Science-kit brands that sell online want a wooden motorised pumpjack model: a tabletop oil-well pump that a child of 8 to 15 builds, then switches on to see the nodding beam itself lift real water. The water should run back into its cup, so that the model can run unattended on a kitchen table. It must look like an oilfield pump.

Most returns in this trade come from pieces snapped in the post or joints that don't fit, so the kit travels unbuilt in a small parcel and must go together first time. Children will lean on it, hold the head and put a finger over the outlet.

The maker is a kit firm with sheet cutting, wood routing, two small moulding presses, printers and wire tools. It buys turned, stamped, cast and electrical parts from general suppliers.

| Need | Target or limit |
|---|---|
| Volume | 20,000 kits a year |
| Built size, moving parts at their furthest | 210 x 115 x 260 mm high |
| Parcel, inside | 230 x 150 x 60 mm |
| Mass, dry, with cells | 230 g at most |
| Water | 35 ml a minute or more, raised at least 100 mm |
| Pace while pumping | 50 to 100 nods a minute |
| Supply | two AA cells, 3 V, 0.75 W while pumping |
| Hand on the nodding head | 20 N down |
| Hand on the frame, base held | 10 N sideways at the beam's pivot; 10 N down on the pump's support |
| Blocked outlet | 1 bar in the pump |
| Building | no glue, no solder |
| Safety | EN 71-1 and EN IEC 62115; cells behind a cover that needs a tool; a short must not overheat them |
| Cost | €7 a kit, packed, for a €29 shop price |

# The design

**A nod that lifts water**

The beam has to do the pumping, so a rotary pump on the motor is out, however simple. I need a piston, two check valves and a linkage weak enough for two AA cells.

A bought syringe is the cheapest piston with a good seal. A 1 ml size, with a bore under 5 mm, sweeps less than 0.24 ml on a 12 mm stroke: 17 ml a minute at 70 rpm, half of what is asked. The 3 ml size has a 9 mm bore. Its 63.6 mm² over 12.2 mm sweeps 0.78 ml, or 54 ml a minute before losses. I expect play in the pins and the tie to leave about 0.63 ml, or 44 ml a minute.

Where does it hang? Under the horsehead's nose, 86.5 mm from the pivot, it would look right. But the plunger needs about 2 N, and with this syringe the crank would then see 39 mN·m at its peak. A small gear motor stalls at 40 on 3 V. I hang the plunger 29 mm from the pivot instead: 2 N on a crank lever of 6.5 mm is 13 mN·m. The horsehead carries nothing.

The motor is a standard TT unit with a 1:48 gearbox, 90 rpm unloaded at 3 V. The 1:120 version would turn at 36 rpm, too slow. Pumping takes 2 N over two strokes of 12.2 mm, or 49 mJ a turn. That is a mean of 7.8 mN·m, so the speed falls to about 90 x (1 - 7.8/40) = 72 rpm.

The cranks have a 12.5 mm throw, the pitmans are 62 mm between centres and the beam's tail arm is 63.5 mm. The head swings from 3.6 to 27.9 degrees above level. I use a crank and pitman on each side, because a single pitman would pull 23 mm off the beam's middle and twist a thin sheet. The flats of the one double-ended shaft line up both cranks, though a careless builder can fit one half a turn out. The linkage then locks, so each crank and shaft end still needs a mark to match.

Between beam and plunger goes a nylon cable tie, closed as a loop 18 mm from hole to hole. A rigid link would need two more pins. The loop gives about 0.3 mm under 2 N, so it can also push the plunger down, and at the top of the stroke the thumb disc still clears the beam by 1.8 mm.

Under the syringe a hose turns to a tee, with a duckbill valve below it in the cup and another above, both passing upward. The hose bends at 15 mm radius, three times its diameter. The bare outlet stands 123 mm above the table, 113 mm above the water. At 70 rpm the jet leaves at up to 0.43 m/s and rises about 10 mm; the shelf is 15 mm above. The line leans only 7 degrees, so the water comes down about 13 mm from the cup's middle, inside a mouth of 24 mm radius. On its way it strikes the pump hose and may splash the bare wood. A further length of clear hose must lead it from the outlet down into the cup; its bend doesn't fit into the 15 mm under the shelf, so the line has to be laid anew.

**Sheet that is never quite its thickness**

Moulding would suit 20,000 kits, but there are sixteen different flat outlines. Tools at €30,000 would take €1.50 of the €7 in the first year, and the model is meant to be wooden. Laser-cut plywood packs flat and needs no tooling.

Its trouble is thickness. Batches run from 2.3 to 2.7 mm, and my press fits are only 0.1 mm tight. A cutting die would make loose joints from one batch and split tabs from the next. With the laser, each batch is gauged and its slots are cut to suit; a kit always comes from one batch.

All forty-five plywood pieces are 2.5 mm thick. A 5 mm sheet would add some 45 g in the base alone, even with no second ply there, and take the 190 g kit past its limit. Where I need more depth I double the sheet: a sole plate under the deck gives the posts' tabs and the battery holder's screws 5 mm.

**Standing up to a hand**

The beam pivots 131 mm above the deck, between two posts 18 mm apart. Alone, posts this thin would lean some 25 mm under 10 N sideways, taking 6 GPa for the plywood. An upright cross piece, with three tabs into each post, makes them a channel. It stops 16 mm under the pivot, just below the beam's swing. Only the free tops then bend: 10 N on 17.5 mm gives about 11 MPa. The foot feels 10 N x 131 mm over 20.5 mm between posts, a pull of 64 N on two screws and three tabs.

The syringe's shelf rests on a tab in each post, and the cross piece holds its tongue down. With 10 N at the front edge, 52.5 mm from the tabs, the 18 mm waist sees 28 MPa. That is a lot for plywood this thin, and in a 2.3 mm batch the waist is only 16.6 mm wide and sees 36 MPa. It needs a second ply, unless the chosen sheet's strength is shown to bear that.

A hand on the head turns the gear train backwards until the cranks reach dead centre. The worst is when they already stand there with the head at its highest: 20 N x 79 mm over 50 mm pulls 31 N at the tail, half on each pitman. The beam sees 13 MPa at its pivot. The 2 mm tail rod sees 15.5 N on 22 mm, or 434 MPa, so its stainless wire must be bought hard-drawn. The nose stays inside the base's end, so the rig doesn't tip.

The motor stands upright between two tower plates. This puts the shaft 52.5 mm above the deck, and the cranks clear it by 23 mm. The gearbox's lug sits in the cap and its peg in one plate, 23 mm apart, so stall torque is only 1.7 N on each.

The pitmans run on brass bushes 3.5 mm long. A child will push their collars fully home; each stops on its bush and leaves the 2.5 mm pitman free.

**Wires, and the order of building**

The holder hangs under the deck, with a screwed lid and a resettable fuse as the only link between its cells, so every short in the wiring runs through it. A rocker switch breaks the red lead. Heat-shrink sleeves on the three joints would need hot air, and so an adult. The four leads carry insulated push-on ends instead, crimped on in the maker's shop at some cost in labour: two go on the switch's tabs, and the two black ones into each other. The motor's leads drop through an 8 mm hole and are clipped below; a 4 mm hole would stop their ends, which are 5 mm wide.

The tower is built first. The mast is stacked lying on one post: pivot rod, shelf, rings, beam, then the far post. Both are screwed down from below, the electrics go in, and the walls press on. Cranks, tie and hoses follow. The rig is then set over the filled cup, which stands on the table in the deck's well. Later, the cells come out from below with one screw, and valves and hoses pull off by hand.

**Against the brief**

- Built size: met without the finger guards, 187 x 99 x 229 mm with cranks and head at their furthest; to be checked with them.
- Parcel: to be tested, packed and then dropped, for room and for snapped pieces. The largest piece is 170 x 99 mm.
- Going together first time: to be tested by children, with kits from the thinnest and the thickest batch.
- Mass: to be weighed once the additions below are in. Without them it is 190 g on an estimate.
- Lift: met as drawn, 113 mm, and to be checked again when the line is laid anew. Flow: to be tested, 44 ml a minute expected. Return to the cup: not met while the water strikes the pump hose, and to be tested after that.
- Pace: to be tested, about 72 expected.
- Supply: two AA cells, met; 0.25 A, or 0.75 W, to be tested.
- 20 N on the head: to be tested, above all the tail rod, the seats of pins and shaft in plywood and the back-driven gears.
- 10 N sideways and 10 N on the shelf: to be tested, at the posts' screws and the shelf's waist.
- Blocked outlet: to be tested. Stall gives about 1 bar at mid-stroke and more near the ends, where a hose may come off. The line needs a relief valve that opens just above 1 bar, or clips on its hoses.
- No glue or solder: met, and without hot air, as the leads are pushed together.
- Safety: the screwed lid is met; the standards, and the cells' heat in a short, are to be tested. The open linkage can pinch, though the motor is weak. Near dead centre even that presses hard, so guards must keep fingers out of the closing gaps; their shape has to be worked out, within the 40 g to spare. A stalled motor draws about 0.5 A, which the 0.9 A fuse lets pass, so the switch is the only stop. A model left running needs a cut-out on the motor that opens with its heat, chosen by tests of a long run and of held cranks. A smaller fuse won't do: like the holder's, it would trip only at twice what it holds, and a stall draws just twice the 0.25 A of pumping.
- Cost: not costed; bought parts, cutting, crimping and packing have yet to be summed against the €7. One sheet thickness, no moulds and mostly standard bought parts serve it.
- Volume: not costed; laser cutting needs no tools, but its machine hours are still to be added up.

Not yet in the model that follows, and each holds up its release:

- finger guards
- stall cut-out
- outlet hose
- relief valve or hose clips
- marks on cranks and shaft
- second ply at the shelf's waist, unless shown needless

design.py (build123d, millimetres) builds the pieces and their assembly, and ends with product, the parts list, where each made piece names the folder of its shop programs. Its other words: bodies: what moves as one, the first standing still; joins: how the copies of a body hold; joints: a tree, each at 0 in the pose drawn; holds_by: the pair that keeps a setting, or hand, or load; loops: pins that close a linkage; couples: gears, screws, belts and cables; cables: drawn only; order: each copy with the way it comes from, and how far; show: about six seconds of the product at work; beside: lies by the product; flexes: a piece that bends as the hinge; in_place: wound, tied or threaded where it sits; yearly: how many are made in a year; spec: the ratings, loads, sizes and flows of such a product; drives: what moves each axis; tools: tool points with their payload. Part 1 of 2:

FILE: design.py
"""A plywood pumpjack whose gear motor works a syringe pump."""

import math

from build123d import *


# Plywood and its joints
PLY = 2.5  # as gauged: each batch, 2.3 to 2.7 thick, is cut to its own figure, and a kit comes from one batch
GRIP = 0.1  # a slot is this much smaller than the tab that is pressed into it
SLOT_W = PLY - GRIP  # slots follow the sheet; the kerf, and the holes for pins, shaft and screws, never do
CUT_PLAY = 0.3  # of a cut hole round what only passes through it
SLIT_W, SLIT_DEPTH = 1.5, 5  # a screw cuts its thread in the flanks of a slit in the sheet's edge
SCREW_CLEAR, SCREW_PILOT = 2.6, 1.8
FOOT_TAB = 4  # one under a tower plate, three under a post
FOOT_PITCH = 10.5  # between the two screws of a foot

# Base
BASE_L, BASE_W, DECK_Z = 170, 99, 42
DECK_CORNER = 4
WALL_H = DECK_Z - PLY
WALL_CORNER = 1
LONG_WALL_Y = BASE_W / 2 - 3 - PLY / 2
END_WALL_X = BASE_L / 2 - 3.5
WALL_TAB, WALL_TAB_X, MID_TAB = 10, 65, 16
WELL_X, WELL_D = 45, 66
LEAD_HOLE_X, LEAD_HOLE_D = -54, 8  # the second lead's push-on end passes beside the first lead
MOTOR_RELIEF = 15  # a hole under the motor, for its end bearing
SOLE_X, SOLE_Y = (-48, 8), (-37, 16)  # a second ply under the deck, for the posts' tabs and the holder's screws
SOLE_Z = WALL_H - PLY

# Linkage
SHAFT_X, SHAFT_Z = -72.5, 94.5
PIVOT_X, PIVOT_Z = -8, 173
THROW = 12.5
PITMAN_L = 62
TAIL_ARM, TIE_ARM = 63.5, 29
CRANK_ANGLE = 22  # from the top, away from the posts
ROD_D = 2
RUN_HOLE = ROD_D + CUT_PLAY
BUSH_BORE, BUSH_D, BUSH_L = 2.05, 3, 3.5  # in each eye of a pitman; a collar that is pushed home stops on it, and leaves the pitman free
ROD_HOLE = 2.1  # a rod is pushed through it, and its collars keep it there
ROD_CHAMFER = 0.3
TAIL_ROD_L, PIVOT_ROD_L = 70, 42
PIN_L = 14
PIN_HEAD_D, PIN_HEAD_H = 3.6, 0.8
PIN_KNURL = (0.3, 4.3)  # from the head: it enters crank and boss last, and grips by standing 0.1 proud; drawn plain
PIN_SEAT = ROD_D - 0.01  # the plain shank slides through it under a thumb
ROUND_GRIP, FLATS_GRIP = 0.01, 0.04  # cranks and hub discs go on the shaft by hand, and are tight on the flats that drive them
RING_D = 10
TAIL_RINGS = 8  # a side
PIVOT_RINGS = 3  # a side
PIVOT_PLAY = 0.5  # of the beam and its rings between the posts
COLLAR_D, COLLAR_H, COLLAR_HUB_D, COLLAR_RIM = 5.6, 3.2, 4, 1.8
COLLAR_BORE = 1.9  # grips a plain 2 mm axle

# Beam, measured from its pivot along and across its middle line
BEAM_TAIL, BEAM_TAIL_HALF, BEAM_TAIL_CORNER = -68, 6.5, 3
NECK_TOP, NECK_BOTTOM = (65, 12), (67.5, -11)
HEAD_BACK, HEAD_TOP, HEAD_NOSE, HEAD_TIP, HEAD_TIP_CORNER = (66.5, 26), (74.5, 23.5), (86.5, -5), (70.5, -37.5), 1.5
HEAD_HOLES, HEAD_HOLE_D = 6, 4
HEAD_HOLE_CENTRE, HEAD_HOLE_R, HEAD_HOLE_FIRST, HEAD_HOLE_STEP = (37, -7), 41.5, -22.5, 11.8
TIE_HOLE_D = 3

# Crank, measured from the shaft across and toward the pin
CRANK_HALF, CRANK_HEEL, CRANK_CORNER = 12, -11.5, 3
WING_UNDER, WING_TIP, WING_SHOULDER, WING_CROWN, WING_ROOT = 4.5, 22.5, (21.5, 10), (17, 13.7), (11.5, 16.5)
CRANK_TOP, CRANK_TOP_HALF = 28, 10
CRANK_HOLE_D, CRANK_HOLE_PITCH = 1.8, 10.5
HUB_D = 16
THRUST_BORE, THRUST_D, THRUST_STOCK = 6.4, 12, (0.5, 0.8, 1, 1.2, 1.5)  # a washer stops a crank that is pushed home before its pin's head can reach the cap
HUB_PLAY = 0.4  # the least that this washer leaves between hub and tower
PITMAN_W, PITMAN_END, PITMAN_CORNER = 12, 5, 3.5

# Posts, shelf and tower
POST_FOOT, POST_TOP_R = 24, 7.3
POST_GAP = (2 * PIVOT_RINGS + 1) * PLY + PIVOT_PLAY
POST_Y = (POST_GAP + PLY) / 2
POST_TAB_PITCH = (POST_FOOT - FOOT_TAB) / 2
POST_SLIT_DEPTH = 5.5
POST_SLOT_W, POST_SLOT_Z = 7, 87
BRACE_X, BRACE_TOP = -13.5, 157  # a cross piece joins the posts into a channel, and backs them up to 3 under the beam's swing
BRACE_TABS, BRACE_TAB, BRACE_TAB_PITCH, BRACE_TAB_MID = 3, 8, 30, 54  # a side, measured from the deck
SHELF_Z = 141  # its upper face
SHELF_WAIST, SHELF_FLARE, SHELF_FRONT = 1, 24, 47  # along the base
SHELF_W, SHELF_CORNER, SHELF_BLEND = 33, 4, 40
SHELF_TAB_X, SHELF_TAB, SHELF_TONGUE = -5.5, 5, 10  # the shelf rests on a tab in each post, and the cross piece holds its tongue down
SPARE_HOLE_X, SPARE_HOLE_D = 41, 6
CLAMP_D, CLAMP_BORE, CLAMP_PITCH = 29, 12, 21
TOWER_W, TOWER_CORNER = 25, 1.5
TOWER_SHAFT_HOLE = 7
WINDOW_W, WINDOW_H = 5.5, 5
CAP_W, CAP_CORNER = 27, 1.5

# TT gear motor, measured from the middle of its output shaft; the motor hangs below
BOX_W, BOX_T, BOX_TOP, BOX_BOTTOM, BOX_CORNER = 22.5, 18.8, 11.2, -25.8, 4
BOX_WALL, BOX_EDGE = 1.2, 0.4
BOX_HOLE_D, BOX_HOLE_PITCH, BOX_HOLE_AT = 3, 17.5, -20.5
BOX_BLOCK = (4.5, -18.3)  # inner corner of the screw blocks
BOX_SCREW_AT, BOX_SCREW_D, BOX_SCREW_L, BOX_SCREW_HEAD = (6, -22.9), 1.6, 12, (2.8, 1.4)
LUG_W, LUG_T, LUG_H, LUG_HOLE = 5.2, 2.8, 5, 2
PEG_D, PEG_H, PEG_AT = 4, 2, -11
CRADLE_D, CRADLE_T, CRADLE_END = 22.4, 17, -36.8
HOOK_W, HOOK_H, HOOK_OUT, HOOK_AT = 3.6, 2.6, 2.2, -30.7
STRAP_W, STRAP_T, STRAP_TOP, STRAP_EYE = 8, 0.7, -27, 13
CAN_D, CAN_T, CAN_FACE, CAN_L = 20, 15, -24.5, 20
CAN_NOTCH = (3, 2.5, 1)  # wide, long and deep: a tongue of the end cap lies in each round side of the can
NOSE_D, NOSE_L = 6, 1.6
END_CAP_L, END_BOSS_D, END_BOSS_L = 6.5, 10, 2
END_CAP_FACE = CAN_FACE - CAN_L - END_CAP_L
MOTOR_END = END_CAP_FACE - END_BOSS_L  # the standard TT unit reaches 53 below its shaft
TAG_PITCH, TAG_AT, TAG_OUT, TAG_SIZE = 6, -46.5, 11.5, (4, 1.6, 0.4)
SHAFT_D, SHAFT_FLATS, SHAFT_L = 5.4, 3.7, 36.8  # the TT motor's double-flat shaft
FLAT_L, SHAFT_BORE, SHAFT_BORE_L = 8, 1.9, 9
RUN = 0.1  # play of the bores in the gear motor

# Gear train of 24/8 x 36/9 x 29/16 x 31/14 = 48.2; each span is along the gear's axis
MODULE, PRESSURE_ANGLE, BACKLASH = 0.5, 20, 0.06
PINION_TEETH, CROWN_TEETH = 8, 24
CROWN_PINION_TEETH, IDLER_TEETH = 9, 36
IDLER_PINION_TEETH, STEP_TEETH = 16, 29
STEP_PINION_TEETH, OUTPUT_TEETH = 14, 31
BIG_SHIFT, SMALL_SHIFT = 0.4, 0.2
GEAR_CENTRES = MODULE * (CROWN_PINION_TEETH + IDLER_TEETH) / 2
GEAR_PIN_D, GEAR_HUB_D, IDLER_HUB_D = 2, 4, 7.4
GEAR_ROOM = BOX_T / 2 - BOX_WALL - RUN
CROWN_SPAN, CROWN_RIM, CROWN_PINION_TOP = (-4.2, -2.85), (5.7, 6.9), 1.6
IDLER_SPAN, IDLER_PINION_TOP = (-0.6, 1.4), 4.9
STEP_SPAN = (2.9, 4.7)
OUTPUT_SPAN = (5.1, 7.6)
PINION_SPAN = (-20, -15.5)

# Syringe, 3 ml: 9 mm bore x 12 mm stroke sweeps 0.78 ml a turn; the play of pins and tie leaves about 0.63
PUMP_X = 22
BARREL_D, BARREL_BORE, BARREL_L, BARREL_CONE = 10.4, 9, 58, 1.5
FLANGE_L, FLANGE_W, FLANGE_T = 20, 14, 1
LUER_TIP, LUER_TAPER, LUER_L, LUER_BORE = 4, 0.06, 7.5, 2  # ISO 80369-7 slip cone
TICKS, TICK_DEPTH, TICK_W = 31, 0.1, 0.3  # one every 0.1 ml
STOPPER_Z, STOPPER_H, STOPPER_WAIST, STOPPER_SQUEEZE = 93.5, 5, 8.2, 0.04  # its lips are drawn as squeezed in the bore
STOPPER_STUD_D, STOPPER_STUD_H = 4, 3
PLUNGER_TOP, THUMB_D, THUMB_T = 161.5, 11, 1.2  # the tie is left long enough for the beam to clear the thumb disc
RIB_W, RIB_T = 7.6, 1
EYE_Z, EYE_D = PLUNGER_TOP - 4, 2.8  # the tie's hole
TIE_W, TIE_T, TIE_LOOP_W, TIE_LOOP_R = 2.5, 1, 16.4, 6.5
TIE_HEAD, TIE_HEAD_DROP = (4.7, 3.6, 5), 6
TIE_TAIL_END, TIE_TAIL_WAY = (24, 29, 25), (20, 14, 28)

# Tee, hoses and check valves
SPIGOT_D = 4
SPIGOT_TIP, SPIGOT_BORE, SPIGOT_LEAD = 3.7, 2.8, 1
TEE_BORE = 2.5
BARB_D, BARB_L = 4.5, 2.5  # on each leg of the tee
TEE_LEGS = (0, 180, -90)  # about y, from +z
TEE_LEG = 12
TEE_LEAN = 7  # toward the syringe; so little that the spouting water would fall back into the cup, were the pump hose not in its way
HOSE_D, HOSE_BORE = 5, 3
HOSE_BEND = 3 * HOSE_D  # twice the radius at which it kinks, which sets the tee low; soft PVC keeps the bend that it is laid in
HOSE_THINNED, HOSE_BITE, HOSE_NECK = 0.8, 0.08, 1.5  # a spigot stretches the bore by a third; the ends are drawn as stretched
HOSE_ON_NOZZLE, HOSE_ON_TEE, HOSE_ON_VALVE = 6, 7, 5
VALVE_D, VALVE_BORE, VALVE_L, VALVE_WALL, VALVE_SPIGOT = 11, 8.6, 18.5, 1, 9
VALVE_CAP_D, VALVE_CAP_H = 11.6, 2.5
SEAT_D, SEAT_H = 5.8, 3  # the duckbill is pushed on it
BILL_FLANGE_D, BILL_FLANGE_T, BILL_D, BILL_TIP_W, BILL_L = 9.6, 1.5, 7.4, 6, 13
BILL_ROOT, BILL_TIP_T, BILL_LIP = 5, 1, 1  # the tube flattens from its root to two lips, which meet over this length
BILL_SLIT, BILL_OPEN = 0.04, 10  # the slit is a knife cut, and the water bends a lip open by so many degrees
DELIVERY_RISE = 37  # from the tee's middle to the valve, which is turned bill up so that it passes water upward
SUCTION_WAY, SUCTION_TURN = -110, 28  # the way round the tee's leg that the suction hose bends, and how far
CUP_AT, CUP_H, CUP_TOP_D, CUP_RIM = (47, -2), 25, 50, 1.2
CUP_BOTTOM_D, CUP_WALL, CUP_CORNER = 41, 1, 2.5
WATER_Z = 10

# The battery holder hangs on two screws, whose tips lie flush in the deck
HOLDER_X, HOLDER_Y, HOLDER_PITCH = -32, -15, 30

# Battery holder with its lid, cells and fuse
HOLDER_L, HOLDER_W, HOLDER_H = 57, 32, 16  # round the cells
HOLDER_FLOOR, HOLDER_END, HOLDER_SIDE = 1.5, 1.5, 1
HOLDER_NOSE = 6  # a room beyond the cells, for the ends of the leads and the lid's screw
HOLDER_WELL, HOLDER_SEAT = 5, 2  # for the screws' heads, between the cells
LID_T, LID_HOOK_W, LID_HOOK_DROP, LID_PLAY = 1.2, 4, 2.4, 0.1
LID_SCREW_X = (HOLDER_L + HOLDER_NOSE - HOLDER_END) / 2
CELL_D, CELL_L, CELL_PITCH, CELL_TIP = 14.3, 50.3, 15.4, (5.1, 1.2)  # IEC LR6
CONTACT_T, CONTACT_W, CONTACT_WIRE, CONTACT_PRESS = 0.4, 8, 0.6, 0.4
CELL_AXIS = HOLDER_FLOOR + CELL_D / 2
RIVET_D, RIVET_OUT, RIVET_BORE, RIVET_HOLLOW = 2, 1, 0.6, 2
FUSE_CHIP, FUSE_STRAP_W = (5, 5.4, 1), 3

# Rocker switch, KCD11 size
SWITCH_AT = (-47, 34)
SWITCH_L, SWITCH_W, SWITCH_RIM = 15, 10.5, 1.5
SWITCH_CUT_L, SWITCH_CUT_W, SWITCH_DEPTH = 13.5, 8.5, 10.5
SWITCH_CUT_MORE = 0.2  # on the length, in a panel over 1.5 thick
SWITCH_TAB, SWITCH_TAB_X = (0.8, 2.8, 6), (0, 5)
SWITCH_TILT = 11
LEAD_D, LOOP_R = 1.3, 6
SOCKET = (3.8, 5, 14)  # an insulated push-on end
COUPLER_L = 2 * SOCKET[2] - SWITCH_TAB[2]  # a socket and a tab end, pushed together
CLIP_BORE, CLIP_W, CLIP_T, CLIP_REACH = 2.5, 6, 1.5, 6  # grips both motor leads under the deck

# Screws
SCREW_HEAD, SCREW_RECESS = (4.2, 1.5), (2.2, 0.5, 0.9)
SCREW_D, SCREW_PITCH, SCREW_L, LONG_SCREW_L, CRANK_SCREW_L = 2.3, 0.8, 7, 10, 8
SCREW_WASHER = (6, 0.5)
LOW_HEAD, LOW_WASHER = (3.6, 1.2), (5, 0.5)  # on the tower's cap and the syringe ring
RING_SCREW_D, RING_SCREW_PITCH, RING_SCREW_L, NUT_FLATS, NUT_H = 2, 0.4, 8, 4, 1.6  # M2, through the shelf
RING_SCREW_CLEAR = 2.4
RING_WASHER = (2.2, 5, FLANGE_T)  # as thick as the barrel's flange, so that the ring is screwed down on solid

BELOW = (Align.CENTER, Align.CENTER, Align.MAX)
ABOVE = (Align.CENTER, Align.CENTER, Align.MIN)
SIDES = (-1, 1)


def swung(x, z, length, angle):
    """The point that lies length from (x, z), at angle above the x axis."""
    return x + length * math.cos(math.radians(angle)), z + length * math.sin(math.radians(angle))


def beam_angle(crank):
    """How far the head is raised when the cranks stand at this angle from the top."""
    x, z = swung(SHAFT_X, SHAFT_Z, THROW, 90 + crank)
    span = math.hypot(PIVOT_X - x, PIVOT_Z - z)
    return math.degrees(math.atan2(PIVOT_Z - z, PIVOT_X - x) - math.acos((span**2 + TAIL_ARM**2 - PITMAN_L**2) / (2 * span * TAIL_ARM)))


def meshed(angle, teeth, other_teeth, toward):
    """The angle of a gear that lies in the direction toward from one that stands at angle."""
    return toward + 180 - 180 / other_teeth - (angle - toward) * teeth / other_teeth


def bent(start, angle):
    """Where a hose ends that leaves start along its z, and turns by angle toward its x."""
    return start * Pos(HOSE_BEND, 0, HOSE_NECK) * Rot(0, angle, 0) * Pos(-HOSE_BEND, 0, HOSE_NECK)


# The linkage as it stands; both cranks are set in phase by the flats of one shaft
BEAM_ANGLE = beam_angle(CRANK_ANGLE)
PIN_X, PIN_Z = swung(SHAFT_X, SHAFT_Z, THROW, 90 + CRANK_ANGLE)
TAIL_X, TAIL_Z = swung(PIVOT_X, PIVOT_Z, -TAIL_ARM, BEAM_ANGLE)
TIE_X, TIE_Z = swung(PIVOT_X, PIVOT_Z, TIE_ARM, BEAM_ANGLE)
PITMAN_ANGLE = math.degrees(math.atan2(PIN_X - TAIL_X, TAIL_Z - PIN_Z))
TIE_L = math.hypot(PUMP_X - TIE_X, TIE_Z - EYE_Z)
TIE_ANGLE = math.degrees(math.atan2(PUMP_X - TIE_X, TIE_Z - EYE_Z))
BEAM_SWING = [pick(beam_angle(a) for a in range(360)) for pick in (min, max)]
TIE_ENDS = [swung(PIVOT_X, PIVOT_Z, TIE_ARM, a) for a in BEAM_SWING]
STROKE = [z - math.sqrt(TIE_L**2 - (PUMP_X - x) ** 2) - EYE_Z for x, z in TIE_ENDS]
TIE_SWING = sorted(math.degrees(math.asin((PUMP_X - x) / TIE_L)) - TIE_ANGLE - a + BEAM_ANGLE for (x, z), a in zip(TIE_ENDS, BEAM_SWING))

# Places across the base
TOWER_Y = (BOX_T + PLY) / 2
CRANK_Y = (SHAFT_L - PLY) / 2
HUB_Y = CRANK_Y - PLY
PIN_Y = CRANK_Y - PLY / 2
THRUST_WASHER = (THRUST_BORE, THRUST_D, max(t for t in THRUST_STOCK if t <= round(HUB_Y - TOWER_Y - PLY - HUB_PLAY, 2)))  # like the slots, it follows the batch of sheet
PIN_WASHER_Y = PIN_Y + 2 * PLY  # a ring washer on each boss keeps the pitman clear of the crank screw's head
PIN_BUSH_Y, TAIL_BUSH_Y = PIN_WASHER_Y + RING_WASHER[2], (TAIL_RINGS + 0.5) * PLY
PITMAN_Y = (PIN_BUSH_Y + TAIL_BUSH_Y + BUSH_L) / 2  # with the thinnest sheet a pitman leans 1 degree; its eyes allow 6
EYES = [(PIN_X, PIN_BUSH_Y, PIN_Z), (TAIL_X, TAIL_BUSH_Y, TAIL_Z)]
PIVOT_COLLAR_Y = POST_Y + PLY / 2
CAP_Z = SHAFT_Z + BOX_TOP
GEAR_PIN_Z = SHAFT_Z - GEAR_CENTRES
TOWER_FEET = [(SHAFT_X, side * TOWER_Y) for side in SIDES]
POST_FEET = [(PIVOT_X, side * POST_Y) for side in SIDES]
TOWER_SCREWS, POST_SCREWS = ([(x + side * FOOT_PITCH / 2, y) for x, y in feet for side in SIDES] for feet in (TOWER_FEET, POST_FEET))
CLIP_AT = TOWER_SCREWS[-1]
HOLDER_SCREWS = [(HOLDER_X, HOLDER_Y + side * HOLDER_PITCH / 2) for side in SIDES]

# The pump's line; each plane's z runs with the flow, and the tee's branch lies along its -x
NOZZLE_TIP = Vector(PUMP_X, 0, SHELF_Z - BARREL_L - BARREL_CONE - LUER_L)
TEE_AT = (bent(Location(NOZZLE_TIP, (180, 0, 0)), 90 + TEE_LEAN) * Pos(0, 0, TEE_LEG)).position
TEE = Plane(Location(TEE_AT, (0, -TEE_LEAN, 0)))
DELIVERY = TEE.offset(DELIVERY_RISE)
LOWER_LEG = TEE.offset(-TEE_LEG).location * Rot(0, 0, SUCTION_WAY) * Rot(180, 0, 0)
SUCTION = Plane(bent(LOWER_LEG, SUCTION_TURN) * Pos(0, 0, VALVE_SPIGOT + VALVE_L) * Rot(180, 0, 0))


# Plywood pieces lie flat, from z = 0 to PLY


def shared_holes():
    """What passes through deck and sole plate alike: the posts' tabs and screws, and the holder's screws."""
    with BuildSketch() as holes:
        with Locations(*POST_FEET):
            with GridLocations(POST_TAB_PITCH, 0, 3, 1):
                Rectangle(FOOT_TAB - GRIP, SLOT_W)
        with Locations(*POST_SCREWS):
            Circle(SCREW_CLEAR / 2)
        with Locations(*HOLDER_SCREWS):
            Circle(SCREW_PILOT / 2)
    return holes.sketch


def make_deck():
    with BuildPart() as deck:
        with BuildSketch():
            RectangleRounded(BASE_L, BASE_W, DECK_CORNER)
            with Locations((WELL_X, 0)):
                Circle(WELL_D / 2, mode=Mode.SUBTRACT)
            with GridLocations(2 * WALL_TAB_X, 2 * LONG_WALL_Y, 2, 2):
                Rectangle(WALL_TAB - GRIP, SLOT_W, mode=Mode.SUBTRACT)
            with GridLocations(0, 2 * LONG_WALL_Y, 1, 2):
                Rectangle(MID_TAB - GRIP, SLOT_W, mode=Mode.SUBTRACT)
            with Locations(*TOWER_FEET):
                Rectangle(FOOT_TAB + CUT_PLAY, PLY + CUT_PLAY, mode=Mode.SUBTRACT)
            with Locations(*TOWER_SCREWS):
                Circle(SCREW_CLEAR / 2, mode=Mode.SUBTRACT)
            add(shared_holes(), mode=Mode.SUBTRACT)
            with Locations((LEAD_HOLE_X, 0)):
                Circle(LEAD_HOLE_D / 2, mode=Mode.SUBTRACT)
            with Locations((SHAFT_X, 0)):
                Circle(MOTOR_RELIEF / 2, mode=Mode.SUBTRACT)
            with Locations(SWITCH_AT):
                Rectangle(SWITCH_CUT_L + SWITCH_CUT_MORE, SWITCH_CUT_W, mode=Mode.SUBTRACT)
        extrude(amount=PLY)
    return deck.part


def make_sole_plate():
    (left, right), (front, back) = SOLE_X, SOLE_Y
    with BuildPart() as plate:
        with BuildSketch():
            with Locations((left, front)):
                RectangleRounded(right - left, back - front, DECK_CORNER, align=(Align.MIN, Align.MIN))
            add(shared_holes(), mode=Mode.SUBTRACT)
        extrude(amount=PLY)
    return plate.part


def tab(width, sheets=1):
    """A tab that stands on y = 0 and passes through so many sheets, with a lead-in at its corners."""
    with BuildSketch() as sketch:
        Rectangle(width, sheets * PLY, align=(Align.CENTER, Align.MIN))
        chamfer(sketch.vertices().group_by(Axis.Y)[-1], 0.3)
    return sketch.sketch


def make_long_wall():
    with BuildPart() as wall:
        with BuildSketch() as outline:
            Rectangle(BASE_L, WALL_H, align=(Align.CENTER, Align.MIN))
            fillet(outline.vertices().group_by(Axis.Y)[0], WALL_CORNER)
            with Locations((0, WALL_H)):
                add(tab(MID_TAB))
                with GridLocations(2 * WALL_TAB_X, 0, 2, 1):
                    add(tab(WALL_TAB))
                    Rectangle(SLIT_W, 2 * SLIT_DEPTH, mode=Mode.SUBTRACT)  # stays empty
            with Locations((-END_WALL_X, WALL_H / 2), (END_WALL_X, WALL_H / 2)):
                Rectangle(SLOT_W, WALL_TAB - GRIP, mode=Mode.SUBTRACT)
        extrude(amount=PLY)
    return wall.part


def make_end_wall():
    half = LONG_WALL_Y - PLY / 2
    with BuildPart() as wall:
        with BuildSketch():
            Rectangle(2 * half, WALL_H, align=(Align.CENTER, Align.MIN))
            with Locations(*[Location((side * half, WALL_H / 2), -90 * side) for side in SIDES]):
                add(tab(WALL_TAB))
        extrude(amount=PLY)
    return wall.part


def make_tower_plate():
    height, shaft = CAP_Z - DECK_Z, SHAFT_Z - DECK_Z
    with BuildPart() as plate:
        with BuildSketch() as outline:
            Rectangle(TOWER_W, height, align=(Align.CENTER, Align.MIN))
            fillet(outline.vertices().group_by(Axis.Y)[-1], TOWER_CORNER)
            add(tab(FOOT_TAB), rotation=180)
            with Locations((-FOOT_PITCH / 2, 0), (FOOT_PITCH / 2, 0), (0, height)):
                Rectangle(SLIT_W, 2 * SLIT_DEPTH, mode=Mode.SUBTRACT)
            with Locations((0, shaft)):
                Circle(TOWER_SHAFT_HOLE / 2, mode=Mode.SUBTRACT)
            with Locations((0, shaft + PEG_AT)):
                Circle((PEG_D + CUT_PLAY) / 2, mode=Mode.SUBTRACT)
            with Locations((0, shaft + HOOK_AT)):
                Rectangle(WINDOW_W, WINDOW_H, mode=Mode.SUBTRACT)
        extrude(amount=PLY)
    return plate.part


def make_tower_cap():
    with BuildPart() as cap:
        with BuildSketch():
            RectangleRounded(TOWER_W, CAP_W, CAP_CORNER)
            Rectangle(LUG_W + CUT_PLAY, LUG_T + CUT_PLAY, mode=Mode.SUBTRACT)
            with GridLocations(0, 2 * TOWER_Y, 1, 2):
                Circle(SCREW_CLEAR / 2, mode=Mode.SUBTRACT)
        extrude(amount=PLY)
    return cap.part


def make_post():
    height = PIVOT_Z - DECK_Z
    lean = math.degrees(math.atan2(POST_FOOT / 2, height) - math.asin(POST_TOP_R / math.hypot(POST_FOOT / 2, height)))
    x, y = swung(0, height, POST_TOP_R, lean)
    with BuildPart() as post:
        with BuildSketch():
            with BuildLine():
                Polyline((-x, y), (-POST_FOOT / 2, 0), (POST_FOOT / 2, 0), (x, y))
                ThreePointArc((x, y), (0, height + POST_TOP_R), (-x, y))
            make_face()
            with GridLocations(POST_TAB_PITCH, 0, 3, 1):
                add(tab(FOOT_TAB, sheets=2), rotation=180)
            with GridLocations(FOOT_PITCH, 0, 2, 1):
                Rectangle(SLIT_W, 2 * POST_SLIT_DEPTH, mode=Mode.SUBTRACT)
            with Locations((0, height)):
                Circle(ROD_HOLE / 2, mode=Mode.SUBTRACT)
            with Locations((SHELF_TAB_X - PIVOT_X, SHELF_Z - PLY / 2 - DECK_Z)):
                Rectangle(SHELF_TAB - GRIP, SLOT_W, mode=Mode.SUBTRACT)
            with Locations((BRACE_X - PIVOT_X, BRACE_TAB_MID)):
                with GridLocations(0, BRACE_TAB_PITCH, 1, BRACE_TABS):
                    Rectangle(SLOT_W, BRACE_TAB - GRIP, mode=Mode.SUBTRACT)
            with Locations((0, POST_SLOT_Z - DECK_Z)):
                Rectangle(POST_SLOT_W, PLY, mode=Mode.SUBTRACT)
        extrude(amount=PLY)
    return post.part


def make_cross_piece():
    with BuildPart() as web:
        with BuildSketch() as outline:
            Rectangle(POST_GAP, BRACE_TOP - DECK_Z, align=(Align.CENTER, Align.MIN))
            fillet(outline.vertices().group_by(Axis.Y)[-1], TOWER_CORNER)
            with Locations(*[Location((side * POST_GAP / 2, BRACE_TAB_MID), -90 * side) for side in SIDES]):
                with GridLocations(BRACE_TAB_PITCH, 0, BRACE_TABS, 1):
                    add(tab(BRACE_TAB))
            with Locations((0, SHELF_Z - PLY / 2 - DECK_Z)):
                Rectangle(SHELF_TONGUE - GRIP, SLOT_W, mode=Mode.SUBTRACT)
        extrude(amount=PLY)
    return web.part


def make_shelf():
    back = BRACE_X + PLY / 2
    edge = [(back, POST_GAP / 2), (SHELF_WAIST, POST_GAP / 2), (SHELF_FLARE, SHELF_W / 2), (SHELF_FRONT, SHELF_W / 2)]
    with BuildPart() as shelf:
        with BuildSketch() as outline:
            Polygon(*[(x - PUMP_X, -y) for x, y in edge], *[(x - PUMP_X, y) for x, y in edge[::-1]], align=None)
            fillet(outline.vertices().group_by(Axis.X)[-2], SHELF_BLEND)
            fillet(outline.vertices().group_by(Axis.X)[-1], SHELF_CORNER)
            with Locations(*[Location((SHELF_TAB_X - PUMP_X, side * POST_GAP / 2), 90 - 90 * side) for side in SIDES]):
                add(tab(SHELF_TAB))
            with Locations(Location((back - PUMP_X, 0), 90)):
                add(tab(SHELF_TONGUE))
            Circle((BARREL_D + CUT_PLAY) / 2, mode=Mode.SUBTRACT)
            with GridLocations(0, CLAMP_PITCH, 1, 2):
                Circle(RING_SCREW_CLEAR / 2, mode=Mode.SUBTRACT)
            with Locations((SPARE_HOLE_X - PUMP_X, 0)):
                Circle(SPARE_HOLE_D / 2, mode=Mode.SUBTRACT)
        extrude(amount=PLY)
    return shelf.part


def make_syringe_ring():
    with BuildPart() as ring:
        with BuildSketch():
            Circle(CLAMP_D / 2)
            Circle(CLAMP_BORE / 2, mode=Mode.SUBTRACT)
            with GridLocations(0, CLAMP_PITCH, 1, 2):
                Circle(RING_SCREW_CLEAR / 2, mode=Mode.SUBTRACT)
        extrude(amount=PLY)
    return ring.part


def make_beam():
    with BuildPart() as beam:
        with BuildSketch() as outline:
            with BuildLine():
                Polyline(HEAD_TOP, HEAD_BACK, NECK_TOP, (BEAM_TAIL, BEAM_TAIL_HALF), (BEAM_TAIL, -BEAM_TAIL_HALF), NECK_BOTTOM, HEAD_TIP)
                ThreePointArc(HEAD_TIP, HEAD_NOSE, HEAD_TOP)
            make_face()
            fillet(outline.vertices().group_by(Axis.X)[0], BEAM_TAIL_CORNER)
            fillet([outline.vertices().sort_by(Axis.Y)[k] for k in (0, -1)], HEAD_TIP_CORNER)
            Circle(RUN_HOLE / 2, mode=Mode.SUBTRACT)
            with Locations((-TAIL_ARM, 0)):
                Circle(ROD_HOLE / 2, mode=Mode.SUBTRACT)
            with Locations((TIE_ARM, 0)):
                Circle(TIE_HOLE_D / 2, mode=Mode.SUBTRACT)
            with Locations(HEAD_HOLE_CENTRE):
                with PolarLocations(HEAD_HOLE_R, HEAD_HOLES, HEAD_HOLE_FIRST, HEAD_HOLES * HEAD_HOLE_STEP):
                    Circle(HEAD_HOLE_D / 2, mode=Mode.SUBTRACT)
        extrude(amount=PLY)
    return beam.part


def double_flat(diameter, flats):
    """A circle with two flats square to x: the section of the output shaft, the motor and its cradle."""
    with BuildSketch() as sketch:
        Circle(diameter / 2)
        Rectangle(flats, 2 * diameter, mode=Mode.INTERSECT)
    return sketch.sketch


def make_crank():
    with BuildPart() as crank:
        with BuildSketch() as outline:
            with BuildLine():
                Polyline((0, CRANK_HEEL), (CRANK_HALF, CRANK_HEEL), (CRANK_HALF, WING_UNDER), (WING_TIP, WING_UNDER), WING_SHOULDER)
                ThreePointArc(WING_SHOULDER, WING_CROWN, WING_ROOT)
                Polyline(WING_ROOT, (CRANK_TOP_HALF, CRANK_TOP), (0, CRANK_TOP))
                mirror(about=Plane.YZ)
            make_face()
            rows = outline.vertices().filter_by(lambda v: abs(v.X) > 1).group_by(Axis.Y)
            fillet(rows[0] + rows[-1], CRANK_CORNER)
            add(double_flat(SHAFT_D - ROUND_GRIP, SHAFT_FLATS - FLATS_GRIP), mode=Mode.SUBTRACT)
            with GridLocations(CRANK_HOLE_PITCH, 0, 2, 1):
                Circle(CRANK_HOLE_D / 2, mode=Mode.SUBTRACT)
            with Locations((0, THROW)):
                Circle(PIN_SEAT / 2, mode=Mode.SUBTRACT)
        extrude(amount=PLY)
    return crank.part


def make_hub_disc():
    with BuildPart() as disc:
        with BuildSketch():
            Circle(HUB_D / 2)
            add(double_flat(SHAFT_D - ROUND_GRIP, SHAFT_FLATS - FLATS_GRIP), mode=Mode.SUBTRACT)
        extrude(amount=PLY)
    return disc.part


def make_pitman():
    with BuildPart() as pitman:
        with BuildSketch():
            with Locations((0, PITMAN_L / 2)):
                RectangleRounded(PITMAN_W, PITMAN_L + 2 * PITMAN_END, PITMAN_CORNER)
            with Locations((0, 0), (0, PITMAN_L)):
                Circle((BUSH_D + CUT_PLAY) / 2, mode=Mode.SUBTRACT)
        extrude(amount=PLY)
    return pitman.part


def plywood_ring(bore):
    with BuildPart() as ring:
        with BuildSketch():
            Circle(RING_D / 2)
            Circle(bore / 2, mode=Mode.SUBTRACT)
        extrude(amount=PLY)
    return ring.part


def make_spacer_ring():
    return plywood_ring(RUN_HOLE)


def make_pin_boss():
    # Pressed on the crank pin against the crank, it doubles the pin's seat
    return plywood_ring(PIN_SEAT)


# Rods, pins and fittings stand along z


def rod(length):
    with BuildPart() as wire:
        Cylinder(ROD_D / 2, length)
        chamfer(wire.edges().filter_by(GeomType.CIRCLE), ROD_CHAMFER)
    return wire.part


def make_tail_rod():
    return rod(TAIL_ROD_L)


def make_pivot_rod():
    return rod(PIVOT_ROD_L)


def make_crank_pin():
    with BuildPart() as pin:
        Cylinder(ROD_D / 2, PIN_L, align=ABOVE)
        chamfer(pin.edges().sort_by(Axis.Z)[-1], ROD_CHAMFER)
        Cylinder(PIN_HEAD_D / 2, PIN_HEAD_H, align=BELOW)
    return pin.part


def make_bush():
    return washer(BUSH_BORE, BUSH_D, BUSH_L)


def make_collar():
    draft = 0.05
    with BuildPart() as collar:
        with BuildSketch(Plane.XZ) as profile:
            Polygon((COLLAR_BORE / 2, ROD_CHAMFER), (COLLAR_BORE / 2 + ROD_CHAMFER, 0), (COLLAR_D / 2, 0), (COLLAR_D / 2 - draft, COLLAR_RIM),
                    (COLLAR_HUB_D / 2, COLLAR_RIM), (COLLAR_HUB_D / 2 - draft, COLLAR_H), (COLLAR_BORE / 2, COLLAR_H), align=None)
            fillet(profile.vertices().group_by(Axis.X)[-2], 0.5)
        revolve(axis=Axis.Z)
    return collar.part


def spigot(length):
    """A hose spigot from z = 0, with a lead-in at its tip."""
    with BuildPart() as part:
        Cylinder(SPIGOT_D / 2, length - SPIGOT_LEAD, align=ABOVE)
        with Locations((0, 0, length - SPIGOT_LEAD)):
            Cone(SPIGOT_D / 2, SPIGOT_TIP / 2, SPIGOT_LEAD, align=ABOVE)
    return part.part


def make_tee():
    with BuildPart() as tee:
        with Locations(*[Rot(0, angle, 0) for angle in TEE_LEGS]):
            Cylinder(SPIGOT_D / 2, TEE_LEG - BARB_L, align=ABOVE)
            with Locations((0, 0, TEE_LEG - BARB_L)):
                Cone(BARB_D / 2, SPIGOT_TIP / 2, BARB_L, align=ABOVE)
            Cylinder(TEE_BORE / 2, TEE_LEG, align=ABOVE, mode=Mode.SUBTRACT)
    return tee.part


def cup_body(inset, height):
    """The cup's outer form, or what lies inset inside it, up to height."""
    slope = (CUP_TOP_D - CUP_BOTTOM_D) / 2 / CUP_H
    low, high = (CUP_BOTTOM_D / 2 + slope * z - inset for z in (inset, height))
    with BuildPart() as body:
        with Locations((0, 0, inset)):
            Cone(low, high, height - inset, align=ABOVE)
        fillet(body.edges().filter_by(GeomType.CIRCLE).sort_by(Axis.Z)[0], CUP_CORNER - inset)
    return body.part


def make_cup():
    with BuildPart() as cup:
        add(cup_body(0, CUP_H))
        with Locations((0, 0, CUP_H)):
            Cylinder(CUP_TOP_D / 2 + CUP_RIM, CUP_WALL, align=BELOW)
        add(cup_body(CUP_WALL, CUP_H), mode=Mode.SUBTRACT)
    return cup.part


def make_water():
    with BuildPart() as water:
        add(cup_body(CUP_WALL, WATER_Z))
        with Locations(Pos(-CUP_AT[0], -CUP_AT[1]) * SUCTION.location):  # room of the suction valve
            Cylinder(VALVE_CAP_D / 2 + 0.3, VALVE_L, align=ABOVE, mode=Mode.SUBTRACT)
            Cylinder(SPIGOT_D / 2 + 0.3, 2 * VALVE_SPIGOT + 1, mode=Mode.SUBTRACT)
    return water.part


# The gear motor: its output shaft is the z axis, and the motor lies toward -y


def along_motor(y):
    """A plane across the motor at y, which faces the motor's far end and has the output shaft along its x."""
    return Plane((0, y, 0), x_dir=(0, 0, 1), z_dir=(0, -1, 0))


def gearbox_half(side):
    length = BOX_TOP - BOX_BOTTOM
    with BuildPart() as half:
        with Locations((0, BOX_TOP - length / 2)):
            Box(BOX_W, length, BOX_T)
        fillet(half.edges().filter_by(Axis.Z).group_by(Axis.Y)[-1], BOX_CORNER)
        fillet(half.faces().filter_by(Axis.Z).edges(), BOX_EDGE)
        with BuildSketch(along_motor(BOX_BOTTOM)):
            add(double_flat(CRADLE_D, CRADLE_T))
        extrude(amount=BOX_BOTTOM - CRADLE_END)
        with BuildSketch() as lug:
            with Locations((0, BOX_TOP + LUG_H / 2)):
                Rectangle(LUG_W, LUG_H)
                fillet(lug.vertices().group_by(Axis.Y)[-1], 1.5)
                Circle(LUG_HOLE / 2, mode=Mode.SUBTRACT)
        extrude(amount=LUG_T / 2, both=True)
        with Locations((0, HOOK_AT)):
            Box(HOOK_W, HOOK_H, CRADLE_T + 2 * HOOK_OUT)
        with Locations((0, PEG_AT, -BOX_T / 2)):
            Cylinder(PEG_D / 2, PEG_H, align=BELOW)
        with BuildSketch() as room:  # for the gears, between the two screw blocks
            x, top, floor = BOX_W / 2 - BOX_WALL, BOX_TOP - BOX_WALL, CAN_FACE + BOX_WALL
            Polygon((0, floor), (BOX_BLOCK[0], floor), BOX_BLOCK, (x, BOX_BLOCK[1]), (x, top), (0, top), align=None)
            fillet(room.vertices().group_by(Axis.Y)[-1].sort_by(Axis.X)[-1], BOX_CORNER - BOX_WALL)
            mirror(about=Plane.YZ)
        extrude(amount=BOX_T / 2 - BOX_WALL, both=True, mode=Mode.SUBTRACT)
        with BuildSketch(along_motor(CAN_FACE)):
            add(double_flat(CAN_D + RUN, CAN_T + RUN))
        extrude(amount=CAN_L, mode=Mode.SUBTRACT)
        with Locations(along_motor(CAN_FACE)):
            Cylinder(NOSE_D / 2, 2 * NOSE_L, mode=Mode.SUBTRACT)
        Cylinder((SHAFT_D + RUN) / 2, BOX_T, mode=Mode.SUBTRACT)
        with Locations((0, -GEAR_CENTRES)):
            Cylinder(GEAR_PIN_D / 2, BOX_T - BOX_WALL + 0.4, mode=Mode.SUBTRACT)
        with Locations(*[(s * BOX_HOLE_PITCH / 2, BOX_HOLE_AT) for s in SIDES]):
            Cylinder(BOX_HOLE_D / 2, BOX_T, mode=Mode.SUBTRACT)
        with Locations(*[(s * BOX_SCREW_AT[0], BOX_SCREW_AT[1], BOX_T / 2) for s in SIDES]):
            CounterBoreHole(BOX_SCREW_D / 2, (BOX_SCREW_HEAD[0] + RUN) / 2, BOX_SCREW_HEAD[1] + RUN, BOX_SCREW_L + 3)
        split(bisect_by=Plane.XY, keep=Keep.TOP if side > 0 else Keep.BOTTOM)
    return half.part


def make_gearbox_case():
    return gearbox_half(-1)


def make_gearbox_lid():
    return gearbox_half(1)


def make_gearbox_screw():
    with BuildPart() as screw:
        Cylinder(BOX_SCREW_HEAD[0] / 2, BOX_SCREW_HEAD[1], align=ABOVE)
        fillet(screw.edges().sort_by(Axis.Z)[-1], 0.5)
        with Locations((0, 0, BOX_SCREW_HEAD[1]), Location((0, 0, BOX_SCREW_HEAD[1]), (0, 0, 90))):
            Box(1.6, 0.4, 0.8, align=BELOW, mode=Mode.SUBTRACT)
        Cylinder(BOX_SCREW_D / 2, BOX_SCREW_L, align=BELOW)
    return screw.part


def make_motor_strap():
    with BuildPart() as strap:
        with BuildSketch(Plane.YZ) as bow:
            with Locations((STRAP_TOP, 0)):
                Rectangle(STRAP_TOP - END_CAP_FACE + STRAP_T, CRADLE_T + 2 * STRAP_T, align=(Align.MAX, Align.CENTER))
                Rectangle(STRAP_TOP - END_CAP_FACE, CRADLE_T, align=(Align.MAX, Align.CENTER), mode=Mode.SUBTRACT)
            outer, inner = bow.vertices().group_by(Axis.X)[:2]
            fillet(inner, 2)
            fillet(outer, 2 + STRAP_T)
        extrude(amount=STRAP_W / 2, both=True)
        with Locations(along_motor(END_CAP_FACE)):
            Cylinder(STRAP_EYE / 2, STRAP_T, align=ABOVE)
            Cylinder(END_BOSS_D / 2 + RUN, STRAP_T, align=ABOVE, mode=Mode.SUBTRACT)
        with Locations((0, HOOK_AT + RUN)):
            Box(HOOK_W + 2 * RUN, HOOK_H + 2 * RUN, BOX_T, mode=Mode.SUBTRACT)
    return strap.part


def end_cap_tongues():
    width, length, depth = CAN_NOTCH
    with BuildPart() as tongues:
        with BuildSketch(along_motor(CAN_FACE - CAN_L)):
            Circle(CAN_D / 2)
            Circle(CAN_D / 2 - depth, mode=Mode.SUBTRACT)
            Rectangle(width, 2 * CAN_D, mode=Mode.INTERSECT)
        extrude(amount=-length)
    return tongues.part


def make_motor_can():
    with BuildPart() as can:
        with BuildSketch(along_motor(CAN_FACE)):
            add(double_flat(CAN_D, CAN_T))
        extrude(amount=CAN_L)
        add(end_cap_tongues(), mode=Mode.SUBTRACT)
        with Locations(along_motor(CAN_FACE)):
            Cylinder(NOSE_D / 2, NOSE_L, align=BELOW)
            Cylinder((GEAR_PIN_D + RUN) / 2, 2 * CAN_L, mode=Mode.SUBTRACT)
    return can.part


def make_motor_end_cap():
    with BuildPart() as cap:
        with BuildSketch(along_motor(CAN_FACE - CAN_L)):
            add(double_flat(CAN_D, CAN_T))
        extrude(amount=END_CAP_L)
        fillet(cap.faces().sort_by(Axis.Y)[0].edges(), 1)
        add(end_cap_tongues())
        with Locations(along_motor(MOTOR_END)):
            Cylinder(END_BOSS_D / 2, END_BOSS_L, align=BELOW)
            Cylinder((GEAR_PIN_D + RUN) / 2, END_CAP_L + END_BOSS_L, align=BELOW, mode=Mode.SUBTRACT)
        with Locations(*[(TAG_OUT, TAG_AT, side * TAG_PITCH / 2) for side in SIDES]):
            Box(*TAG_SIZE, align=(Align.MAX, Align.CENTER, Align.CENTER), mode=Mode.SUBTRACT)
    return cap.part


def make_motor_tag():
    with BuildPart() as tag:
        Box(*TAG_SIZE, align=(Align.MAX, Align.CENTER, Align.CENTER))
        with Locations((-0.8, 0)):
            Hole(0.4)
    return tag.part


def make_motor_shaft():
    with BuildPart() as shaft:
        with Locations((0, 0, MOTOR_END + RUN)):
            Cylinder(GEAR_PIN_D / 2, PINION_SPAN[1] - MOTOR_END - RUN, align=ABOVE)
    return shaft.part


def gear(teeth, shift):
    """An involute spur gear's outline, with a tooth on +x."""
    pitch, alpha = MODULE * teeth / 2, math.radians(PRESSURE_ANGLE)
    base, tip, root = pitch * math.cos(alpha), pitch + MODULE * (0.9 + shift), pitch - MODULE * (1.25 - shift)
    half = (math.pi / 2 + 2 * shift * math.tan(alpha) - BACKLASH / MODULE / 2) / teeth + math.tan(alpha) - alpha

    def flank(r, turn, side):
        roll = math.acos(min(base / r, 1))
        return swung(0, 0, r, turn + side * math.degrees(half - math.tan(roll) + roll))

    start, step = max(base, root), 360 / teeth
    with BuildSketch() as sketch:
        with BuildLine():
            for turn in (k * step for k in range(teeth)):
                for side in SIDES:
                    ThreePointArc(*[flank(r, turn, side) for r in (start, (start + tip) / 2, tip)])
                    if root < base:
                        Line(flank(root, turn, side), flank(base, turn, side))
                Line(flank(tip, turn, -1), flank(tip, turn, 1))
                Line(flank(root, turn, 1), flank(root, turn + step, -1))
        make_face()
    return sketch.sketch


def toothed(teeth, shift, low, high):
    with BuildPart() as wheel:
        with BuildSketch(Plane.XY.offset(low)):
            add(gear(teeth, shift))
        extrude(amount=high - low)
    return wheel.part


def make_motor_pinion():
    with BuildPart() as pinion:
        add(toothed(PINION_TEETH, BIG_SHIFT, *PINION_SPAN))
        Cylinder(GEAR_PIN_D / 2, -2 * PINION_SPAN[0], mode=Mode.SUBTRACT)
    return pinion.part


def make_crown_gear():
    low, high = CROWN_SPAN
    with BuildPart() as tooth:
        with BuildSketch(Plane.YZ.offset(CROWN_RIM[0])):
            with Locations((0, high)):
                Trapezoid(2.2 * MODULE, 2.1 * MODULE, 90 - PRESSURE_ANGLE - 2, align=(Align.CENTER, Align.MIN))
        extrude(amount=CROWN_RIM[1] - CROWN_RIM[0] - RUN)
    with BuildPart() as crown:
        with Locations((0, 0, low)):
            Cylinder(CROWN_RIM[1], high - low, align=ABOVE)
            Cylinder(GEAR_HUB_D / 2, low + GEAR_ROOM, align=BELOW)
        with PolarLocations(0, CROWN_TEETH):
            add(tooth.part)
        add(toothed(CROWN_PINION_TEETH, BIG_SHIFT, high, CROWN_PINION_TOP))
        Cylinder((GEAR_PIN_D + RUN) / 2, BOX_T, mode=Mode.SUBTRACT)
    return crown.part


def make_idler_gear():
    with BuildPart() as idler:
        add(toothed(IDLER_TEETH, -BIG_SHIFT, *IDLER_SPAN))
        add(toothed(IDLER_PINION_TEETH, SMALL_SHIFT, IDLER_SPAN[1], IDLER_PINION_TOP))
        with Locations((0, 0, IDLER_SPAN[0])):
            Cylinder(IDLER_HUB_D / 2, IDLER_SPAN[0] + GEAR_ROOM, align=BELOW)
        Cylinder((SHAFT_D + RUN) / 2, BOX_T, mode=Mode.SUBTRACT)
    return idler.part


def make_stepped_gear():
    with BuildPart() as stepped:
        add(toothed(STEP_TEETH, -SMALL_SHIFT, *STEP_SPAN))
        add(toothed(STEP_PINION_TEETH, SMALL_SHIFT, STEP_SPAN[1], GEAR_ROOM))
        with Locations((0, 0, STEP_SPAN[0])):
            Cylinder(GEAR_HUB_D / 2, STEP_SPAN[0] - CROWN_PINION_TOP - RUN, align=BELOW)
        Cylinder((GEAR_PIN_D + RUN) / 2, BOX_T, mode=Mode.SUBTRACT)
    return stepped.part


def make_gear_pin():
    with BuildPart() as pin:
        Cylinder(GEAR_PIN_D / 2, BOX_T - BOX_WALL + 0.4)
    return pin.part


def make_output_shaft():
    with BuildPart() as shaft:
        with BuildSketch():
            add(double_flat(SHAFT_D, SHAFT_FLATS))
        extrude(amount=SHAFT_L / 2, both=True)
        chamfer(shaft.faces().filter_by(Axis.Z).edges(), ROD_CHAMFER)
        Cylinder(SHAFT_D / 2, SHAFT_L - 2 * FLAT_L)
        add(toothed(OUTPUT_TEETH, -SMALL_SHIFT, *OUTPUT_SPAN))
        with Locations((0, 0, OUTPUT_SPAN[1])):
            Cylinder(IDLER_HUB_D / 2, GEAR_ROOM - OUTPUT_SPAN[1], align=ABOVE)
        with Locations(*[(0, 0, side * SHAFT_L / 2) for side in SIDES]):
            Cylinder(SHAFT_BORE / 2, 2 * SHAFT_BORE_L, mode=Mode.SUBTRACT)
    return shaft.part


# The pump


def make_barrel():
    bottom, tip = -BARREL_L - BARREL_CONE, -BARREL_L - BARREL_CONE - LUER_L
    pitch = 100 / (math.pi * BARREL_BORE**2 / 4)
    with BuildPart() as barrel:
        with BuildSketch(Plane.XZ):
            Polygon((LUER_BORE / 2, tip), (LUER_TIP / 2, tip), ((LUER_TIP + LUER_TAPER * LUER_L) / 2, bottom), (BARREL_D / 2, -BARREL_L), (BARREL_D / 2, 0),
                    (BARREL_BORE / 2, 0), (BARREL_BORE / 2, 0.7 - BARREL_L), (LUER_BORE / 2, bottom + 0.7), align=None)
        revolve(axis=Axis.Z)
        with BuildSketch():
            SlotOverall(FLANGE_L, FLANGE_W)
            Circle(BARREL_BORE / 2, mode=Mode.SUBTRACT)
        extrude(amount=FLANGE_T)
        for arc, ticks in ((70, range(0, TICKS, 5)), (40, [k for k in range(TICKS) if k % 5])):
            with BuildSketch(Plane.XZ.rotated((0, 0, -70))):
                with Locations(*[(BARREL_D / 2, 1 - BARREL_L + k * pitch) for k in ticks]):
                    Rectangle(2 * TICK_DEPTH, TICK_W)
            revolve(axis=Axis.Z, revolution_arc=arc, mode=Mode.SUBTRACT)
    return barrel.part


def make_stopper():
    lip, waist = BARREL_BORE / 2 + STOPPER_SQUEEZE, STOPPER_WAIST / 2
    with BuildPart() as stopper:
        with BuildSketch(Plane.XZ):
            Polygon((0, -1.2), (waist, 0), (lip, 0.4), (lip, 1.4), (waist, 1.9), (waist, STOPPER_H - 1.9), (lip, STOPPER_H - 1.4), (lip, STOPPER_H - 0.4),
                    (waist, STOPPER_H), (0, STOPPER_H), align=None)
        revolve(axis=Axis.Z)
        with Locations((0, 0, STOPPER_H - STOPPER_STUD_H)):
            Cone(STOPPER_STUD_D / 2 + 0.7, STOPPER_STUD_D / 2, STOPPER_STUD_H, align=ABOVE, mode=Mode.SUBTRACT)
    return stopper.part

def make_plunger():
    """Its crossed ribs run up to the thumb disc; the tie's hole goes through their crossing, from one groove to the other."""
    top, eye = PLUNGER_TOP - STOPPER_Z, EYE_Z - STOPPER_Z
    with BuildPart() as plunger:
        with Locations((0, 0, STOPPER_H - STOPPER_STUD_H)):
            Cone(STOPPER_STUD_D / 2 + 0.7, STOPPER_STUD_D / 2, STOPPER_STUD_H, align=ABOVE)
        with Locations((0, 0, STOPPER_H)):
            Cylinder(BARREL_BORE / 2 - 0.15, RIB_T, align=ABOVE)
            with Locations(*[Rot(0, 0, side * 45) for side in SIDES]):
                Box(RIB_W, RIB_T, top - STOPPER_H, align=ABOVE)
        with Locations((0, 0, top)):
            Cylinder(THUMB_D / 2, THUMB_T, align=BELOW)
        with Locations(Location((0, 0, eye), (90, 0, 0))):
            Cylinder(EYE_D / 2, RIB_W, mode=Mode.SUBTRACT)
    return plunger.part


def make_cable_tie():
    """Its origin lies in the beam's hole, and the loop hangs in the YZ plane."""
    head = Vector(0, TIE_LOOP_W / 2, -TIE_HEAD_DROP)
    with BuildPart() as tie:
        with BuildSketch(Plane.YZ):
            with Locations((0, -TIE_L / 2)):
                RectangleRounded(TIE_LOOP_W, TIE_L + TIE_T, TIE_LOOP_R)
                RectangleRounded(TIE_LOOP_W - 2 * TIE_T, TIE_L - TIE_T, TIE_LOOP_R - TIE_T, mode=Mode.SUBTRACT)
        extrude(amount=TIE_W / 2, both=True)
        with Locations(head):
            Box(*TIE_HEAD)
        with BuildLine() as tail:
            Spline(head, TIE_TAIL_END, tangents=((0, 1, 0.6), TIE_TAIL_WAY), tangent_scalars=(0.5, 1.2))
        with BuildSketch(Plane(head, x_dir=(1, 0, 0), z_dir=tail.line % 0)):
            Rectangle(TIE_W, TIE_T)
        sweep(path=tail.line)
    return tie.part


def make_valve_cap():
    """The inlet end, with its outside on z = 0; the water flows toward +z."""
    with BuildPart() as cap:
        Cylinder(VALVE_CAP_D / 2, VALVE_CAP_H, align=ABOVE)
        fillet(cap.edges().sort_by(Axis.Z)[0], 0.6)
        with Locations((0, 0, VALVE_WALL)):
            Cylinder(VALVE_D / 2, VALVE_CAP_H, align=ABOVE, mode=Mode.SUBTRACT)
            Cylinder(SEAT_D / 2, SEAT_H, align=ABOVE)
        add(spigot(VALVE_SPIGOT), rotation=(180, 0, 0))
        Cylinder(SPIGOT_BORE / 2, 2 * VALVE_L, mode=Mode.SUBTRACT)
    return cap.part


def make_valve_body():
    """Bonded into the cap, it traps the duckbill's flange under a step."""
    with BuildPart() as body:
        with Locations((0, 0, VALVE_WALL)):
            Cylinder(VALVE_D / 2, VALVE_L - VALVE_WALL, align=ABOVE)
            fillet(body.edges().sort_by(Axis.Z)[-1], 0.8)
            Cylinder(VALVE_BORE / 2, VALVE_L - 2 * VALVE_WALL, align=ABOVE, mode=Mode.SUBTRACT)
            Cylinder(BILL_FLANGE_D / 2, BILL_FLANGE_T, align=ABOVE, mode=Mode.SUBTRACT)
        with Locations((0, 0, VALVE_L)):
            add(spigot(VALVE_SPIGOT))
            Cylinder(SPIGOT_BORE / 2, 2 * VALVE_L, mode=Mode.SUBTRACT)
    return body.part


def bill(diameter, tip_width, tip_thickness, lip):
    """A round that narrows beyond its root and is flattened to a blade, which is parallel over the lip."""
    with BuildPart() as form:
        Cylinder(diameter / 2, BILL_ROOT, align=ABOVE)
        with Locations((0, 0, BILL_ROOT)):
            Cone(diameter / 2, tip_width / 2, BILL_L - BILL_ROOT, align=ABOVE)
        with BuildSketch(Plane.YZ):
            Polygon((diameter / 2 + 0.1, BILL_ROOT), (diameter, BILL_ROOT), (diameter, BILL_L + 1), (tip_thickness / 2, BILL_L + 1), (tip_thickness / 2, BILL_L - lip), align=None)
            mirror(about=Plane.YZ)
        extrude(amount=diameter, both=True, mode=Mode.SUBTRACT)
    return form.part


def duckbill_part(mode):
    """One silicone moulding with its flange on z = 0: its lips close by their own spring, and back pressure shuts them tighter."""
    with BuildPart() as valve:
        add(bill(BILL_D, BILL_TIP_W, BILL_TIP_T, 0))
        Cylinder(BILL_FLANGE_D / 2, BILL_FLANGE_T, align=ABOVE)
        add(bill(SEAT_D, BILL_TIP_W - BILL_D + SEAT_D, BILL_SLIT, BILL_LIP), mode=Mode.SUBTRACT)
        with Locations((0, 0, BILL_ROOT)):
            Box(2 * BILL_D, BILL_D, BILL_L, align=(Align.CENTER, Align.MIN, Align.MIN), mode=mode)
    return valve.part


def make_duckbill():
    return duckbill_part(Mode.SUBTRACT)


def make_duckbill_lip():
    return duckbill_part(Mode.INTERSECT)


def hose(start, end):
    """A hose between two spigots, built about the first one's tip. Each is (tip, the way it points, its diameters at depths from the tip)."""
    ends = [(tip - start[0], way, outline) for tip, way, outline in (start, end)]
    with BuildPart() as tube:
        with BuildLine() as path:
            necks = [tip + way * HOSE_NECK for tip, way, *_ in ends]
            if start[1] == -end[1]:
                Line(*necks)
            else:
                TangentArc(*necks, tangent=start[1])
        with BuildSketch(Plane(path.line @ 0, z_dir=start[1])):
            Circle(HOSE_D / 2)
            Circle(HOSE_BORE / 2, mode=Mode.SUBTRACT)
        sweep(path=path.line)
        for tip, way, outline in ends:
            across = Plane(tip, z_dir=way)
            inside = [((d - HOSE_BITE) / 2, -depth) for d, depth in outline]
            outside = [(d / 2 + HOSE_THINNED, -depth) for d, depth in outline[::-1]]
            with BuildSketch(Plane(tip, x_dir=across.x_dir, z_dir=-across.y_dir)):  # stretched over the spigot
                Polygon(*inside, *outside, (HOSE_D / 2, HOSE_NECK), (HOSE_BORE / 2, HOSE_NECK), align=None)
            revolve(axis=Axis(tip, way))
    return tube.part


BARBED = ((SPIGOT_TIP, 0), (BARB_D, BARB_L), (SPIGOT_D, BARB_L + HOSE_NECK), (SPIGOT_D, HOSE_ON_TEE))
PLAIN = ((SPIGOT_D, 0), (SPIGOT_D, HOSE_ON_VALVE))
ON_NOZZLE = (NOZZLE_TIP, Vector(0, 0, -1), ((LUER_TIP, 0), (LUER_TIP + LUER_TAPER * HOSE_ON_NOZZLE, HOSE_ON_NOZZLE)))
ON_BRANCH, ON_UPPER_LEG, ON_LOWER_LEG = ((TEE.origin + way * TEE_LEG, way, BARBED) for way in (-TEE.x_dir, TEE.z_dir, -TEE.z_dir))
ON_DELIVERY = (DELIVERY.offset(-VALVE_SPIGOT).origin, -DELIVERY.z_dir, PLAIN)
ON_SUCTION = (SUCTION.offset(VALVE_L + VALVE_SPIGOT).origin, SUCTION.z_dir, PLAIN)


def make_pump_hose():
    return hose(ON_NOZZLE, ON_BRANCH)


def make_delivery_hose():
    return hose(ON_UPPER_LEG, ON_DELIVERY)


def make_suction_hose():
    return hose(ON_LOWER_LEG, ON_SUCTION)


# Electric parts and screws


def holder_outline():
    with BuildSketch() as outline:
        with Locations((HOLDER_NOSE / 2, 0)):
            RectangleRounded(HOLDER_L + HOLDER_NOSE, HOLDER_W, 1)
    return outline.sketch


def make_holder():
    """Its back lies on z = 0, and the cells lie along x. The leads leave at +x, through holes that grip them."""
    inside, nose = HOLDER_W - 2 * HOLDER_SIDE, HOLDER_NOSE - HOLDER_END
    with BuildPart() as tray:
        extrude(holder_outline(), amount=HOLDER_H)
        with BuildSketch(Plane.YZ):
            with Locations(*[(side * CELL_PITCH / 2, CELL_AXIS) for side in SIDES]):
                Circle(CELL_D / 2 + 0.02)
            with Locations((0, CELL_AXIS - CONTACT_W / 2)):
                Rectangle(inside, HOLDER_H, align=(Align.CENTER, Align.MIN))
        extrude(amount=HOLDER_L / 2 - HOLDER_END, both=True, mode=Mode.SUBTRACT)
        with Locations(*[(side * HOLDER_PITCH / 2, 0, HOLDER_H) for side in SIDES]):
            CounterBoreHole(SCREW_CLEAR / 2, HOLDER_WELL / 2, HOLDER_H - HOLDER_SEAT)
        with Locations((LID_SCREW_X, 0, HOLDER_H)):
            Box(nose, inside, HOLDER_H - HOLDER_FLOOR, align=BELOW, mode=Mode.SUBTRACT)
            Box(nose, HOLDER_WELL, HOLDER_H - HOLDER_FLOOR, align=BELOW)
            Hole(SCREW_PILOT / 2, SCREW_L)
        with Locations(*[Location((HOLDER_L / 2, side * CELL_PITCH / 2, CELL_AXIS), (0, 90, 0)) for side in SIDES]):
            Cylinder(RIVET_D / 2, 2 * HOLDER_END, mode=Mode.SUBTRACT)
            Cylinder(LEAD_D / 2, HOLDER_NOSE, align=ABOVE, mode=Mode.SUBTRACT)
        with Locations((-HOLDER_L / 2, 0, HOLDER_H - LID_HOOK_DROP + LID_T / 2)):  # window for the lid's hook
            Box(2 * HOLDER_END, LID_HOOK_W + 2 * LID_PLAY, LID_T + 2 * LID_PLAY, mode=Mode.SUBTRACT)
    return tray.part
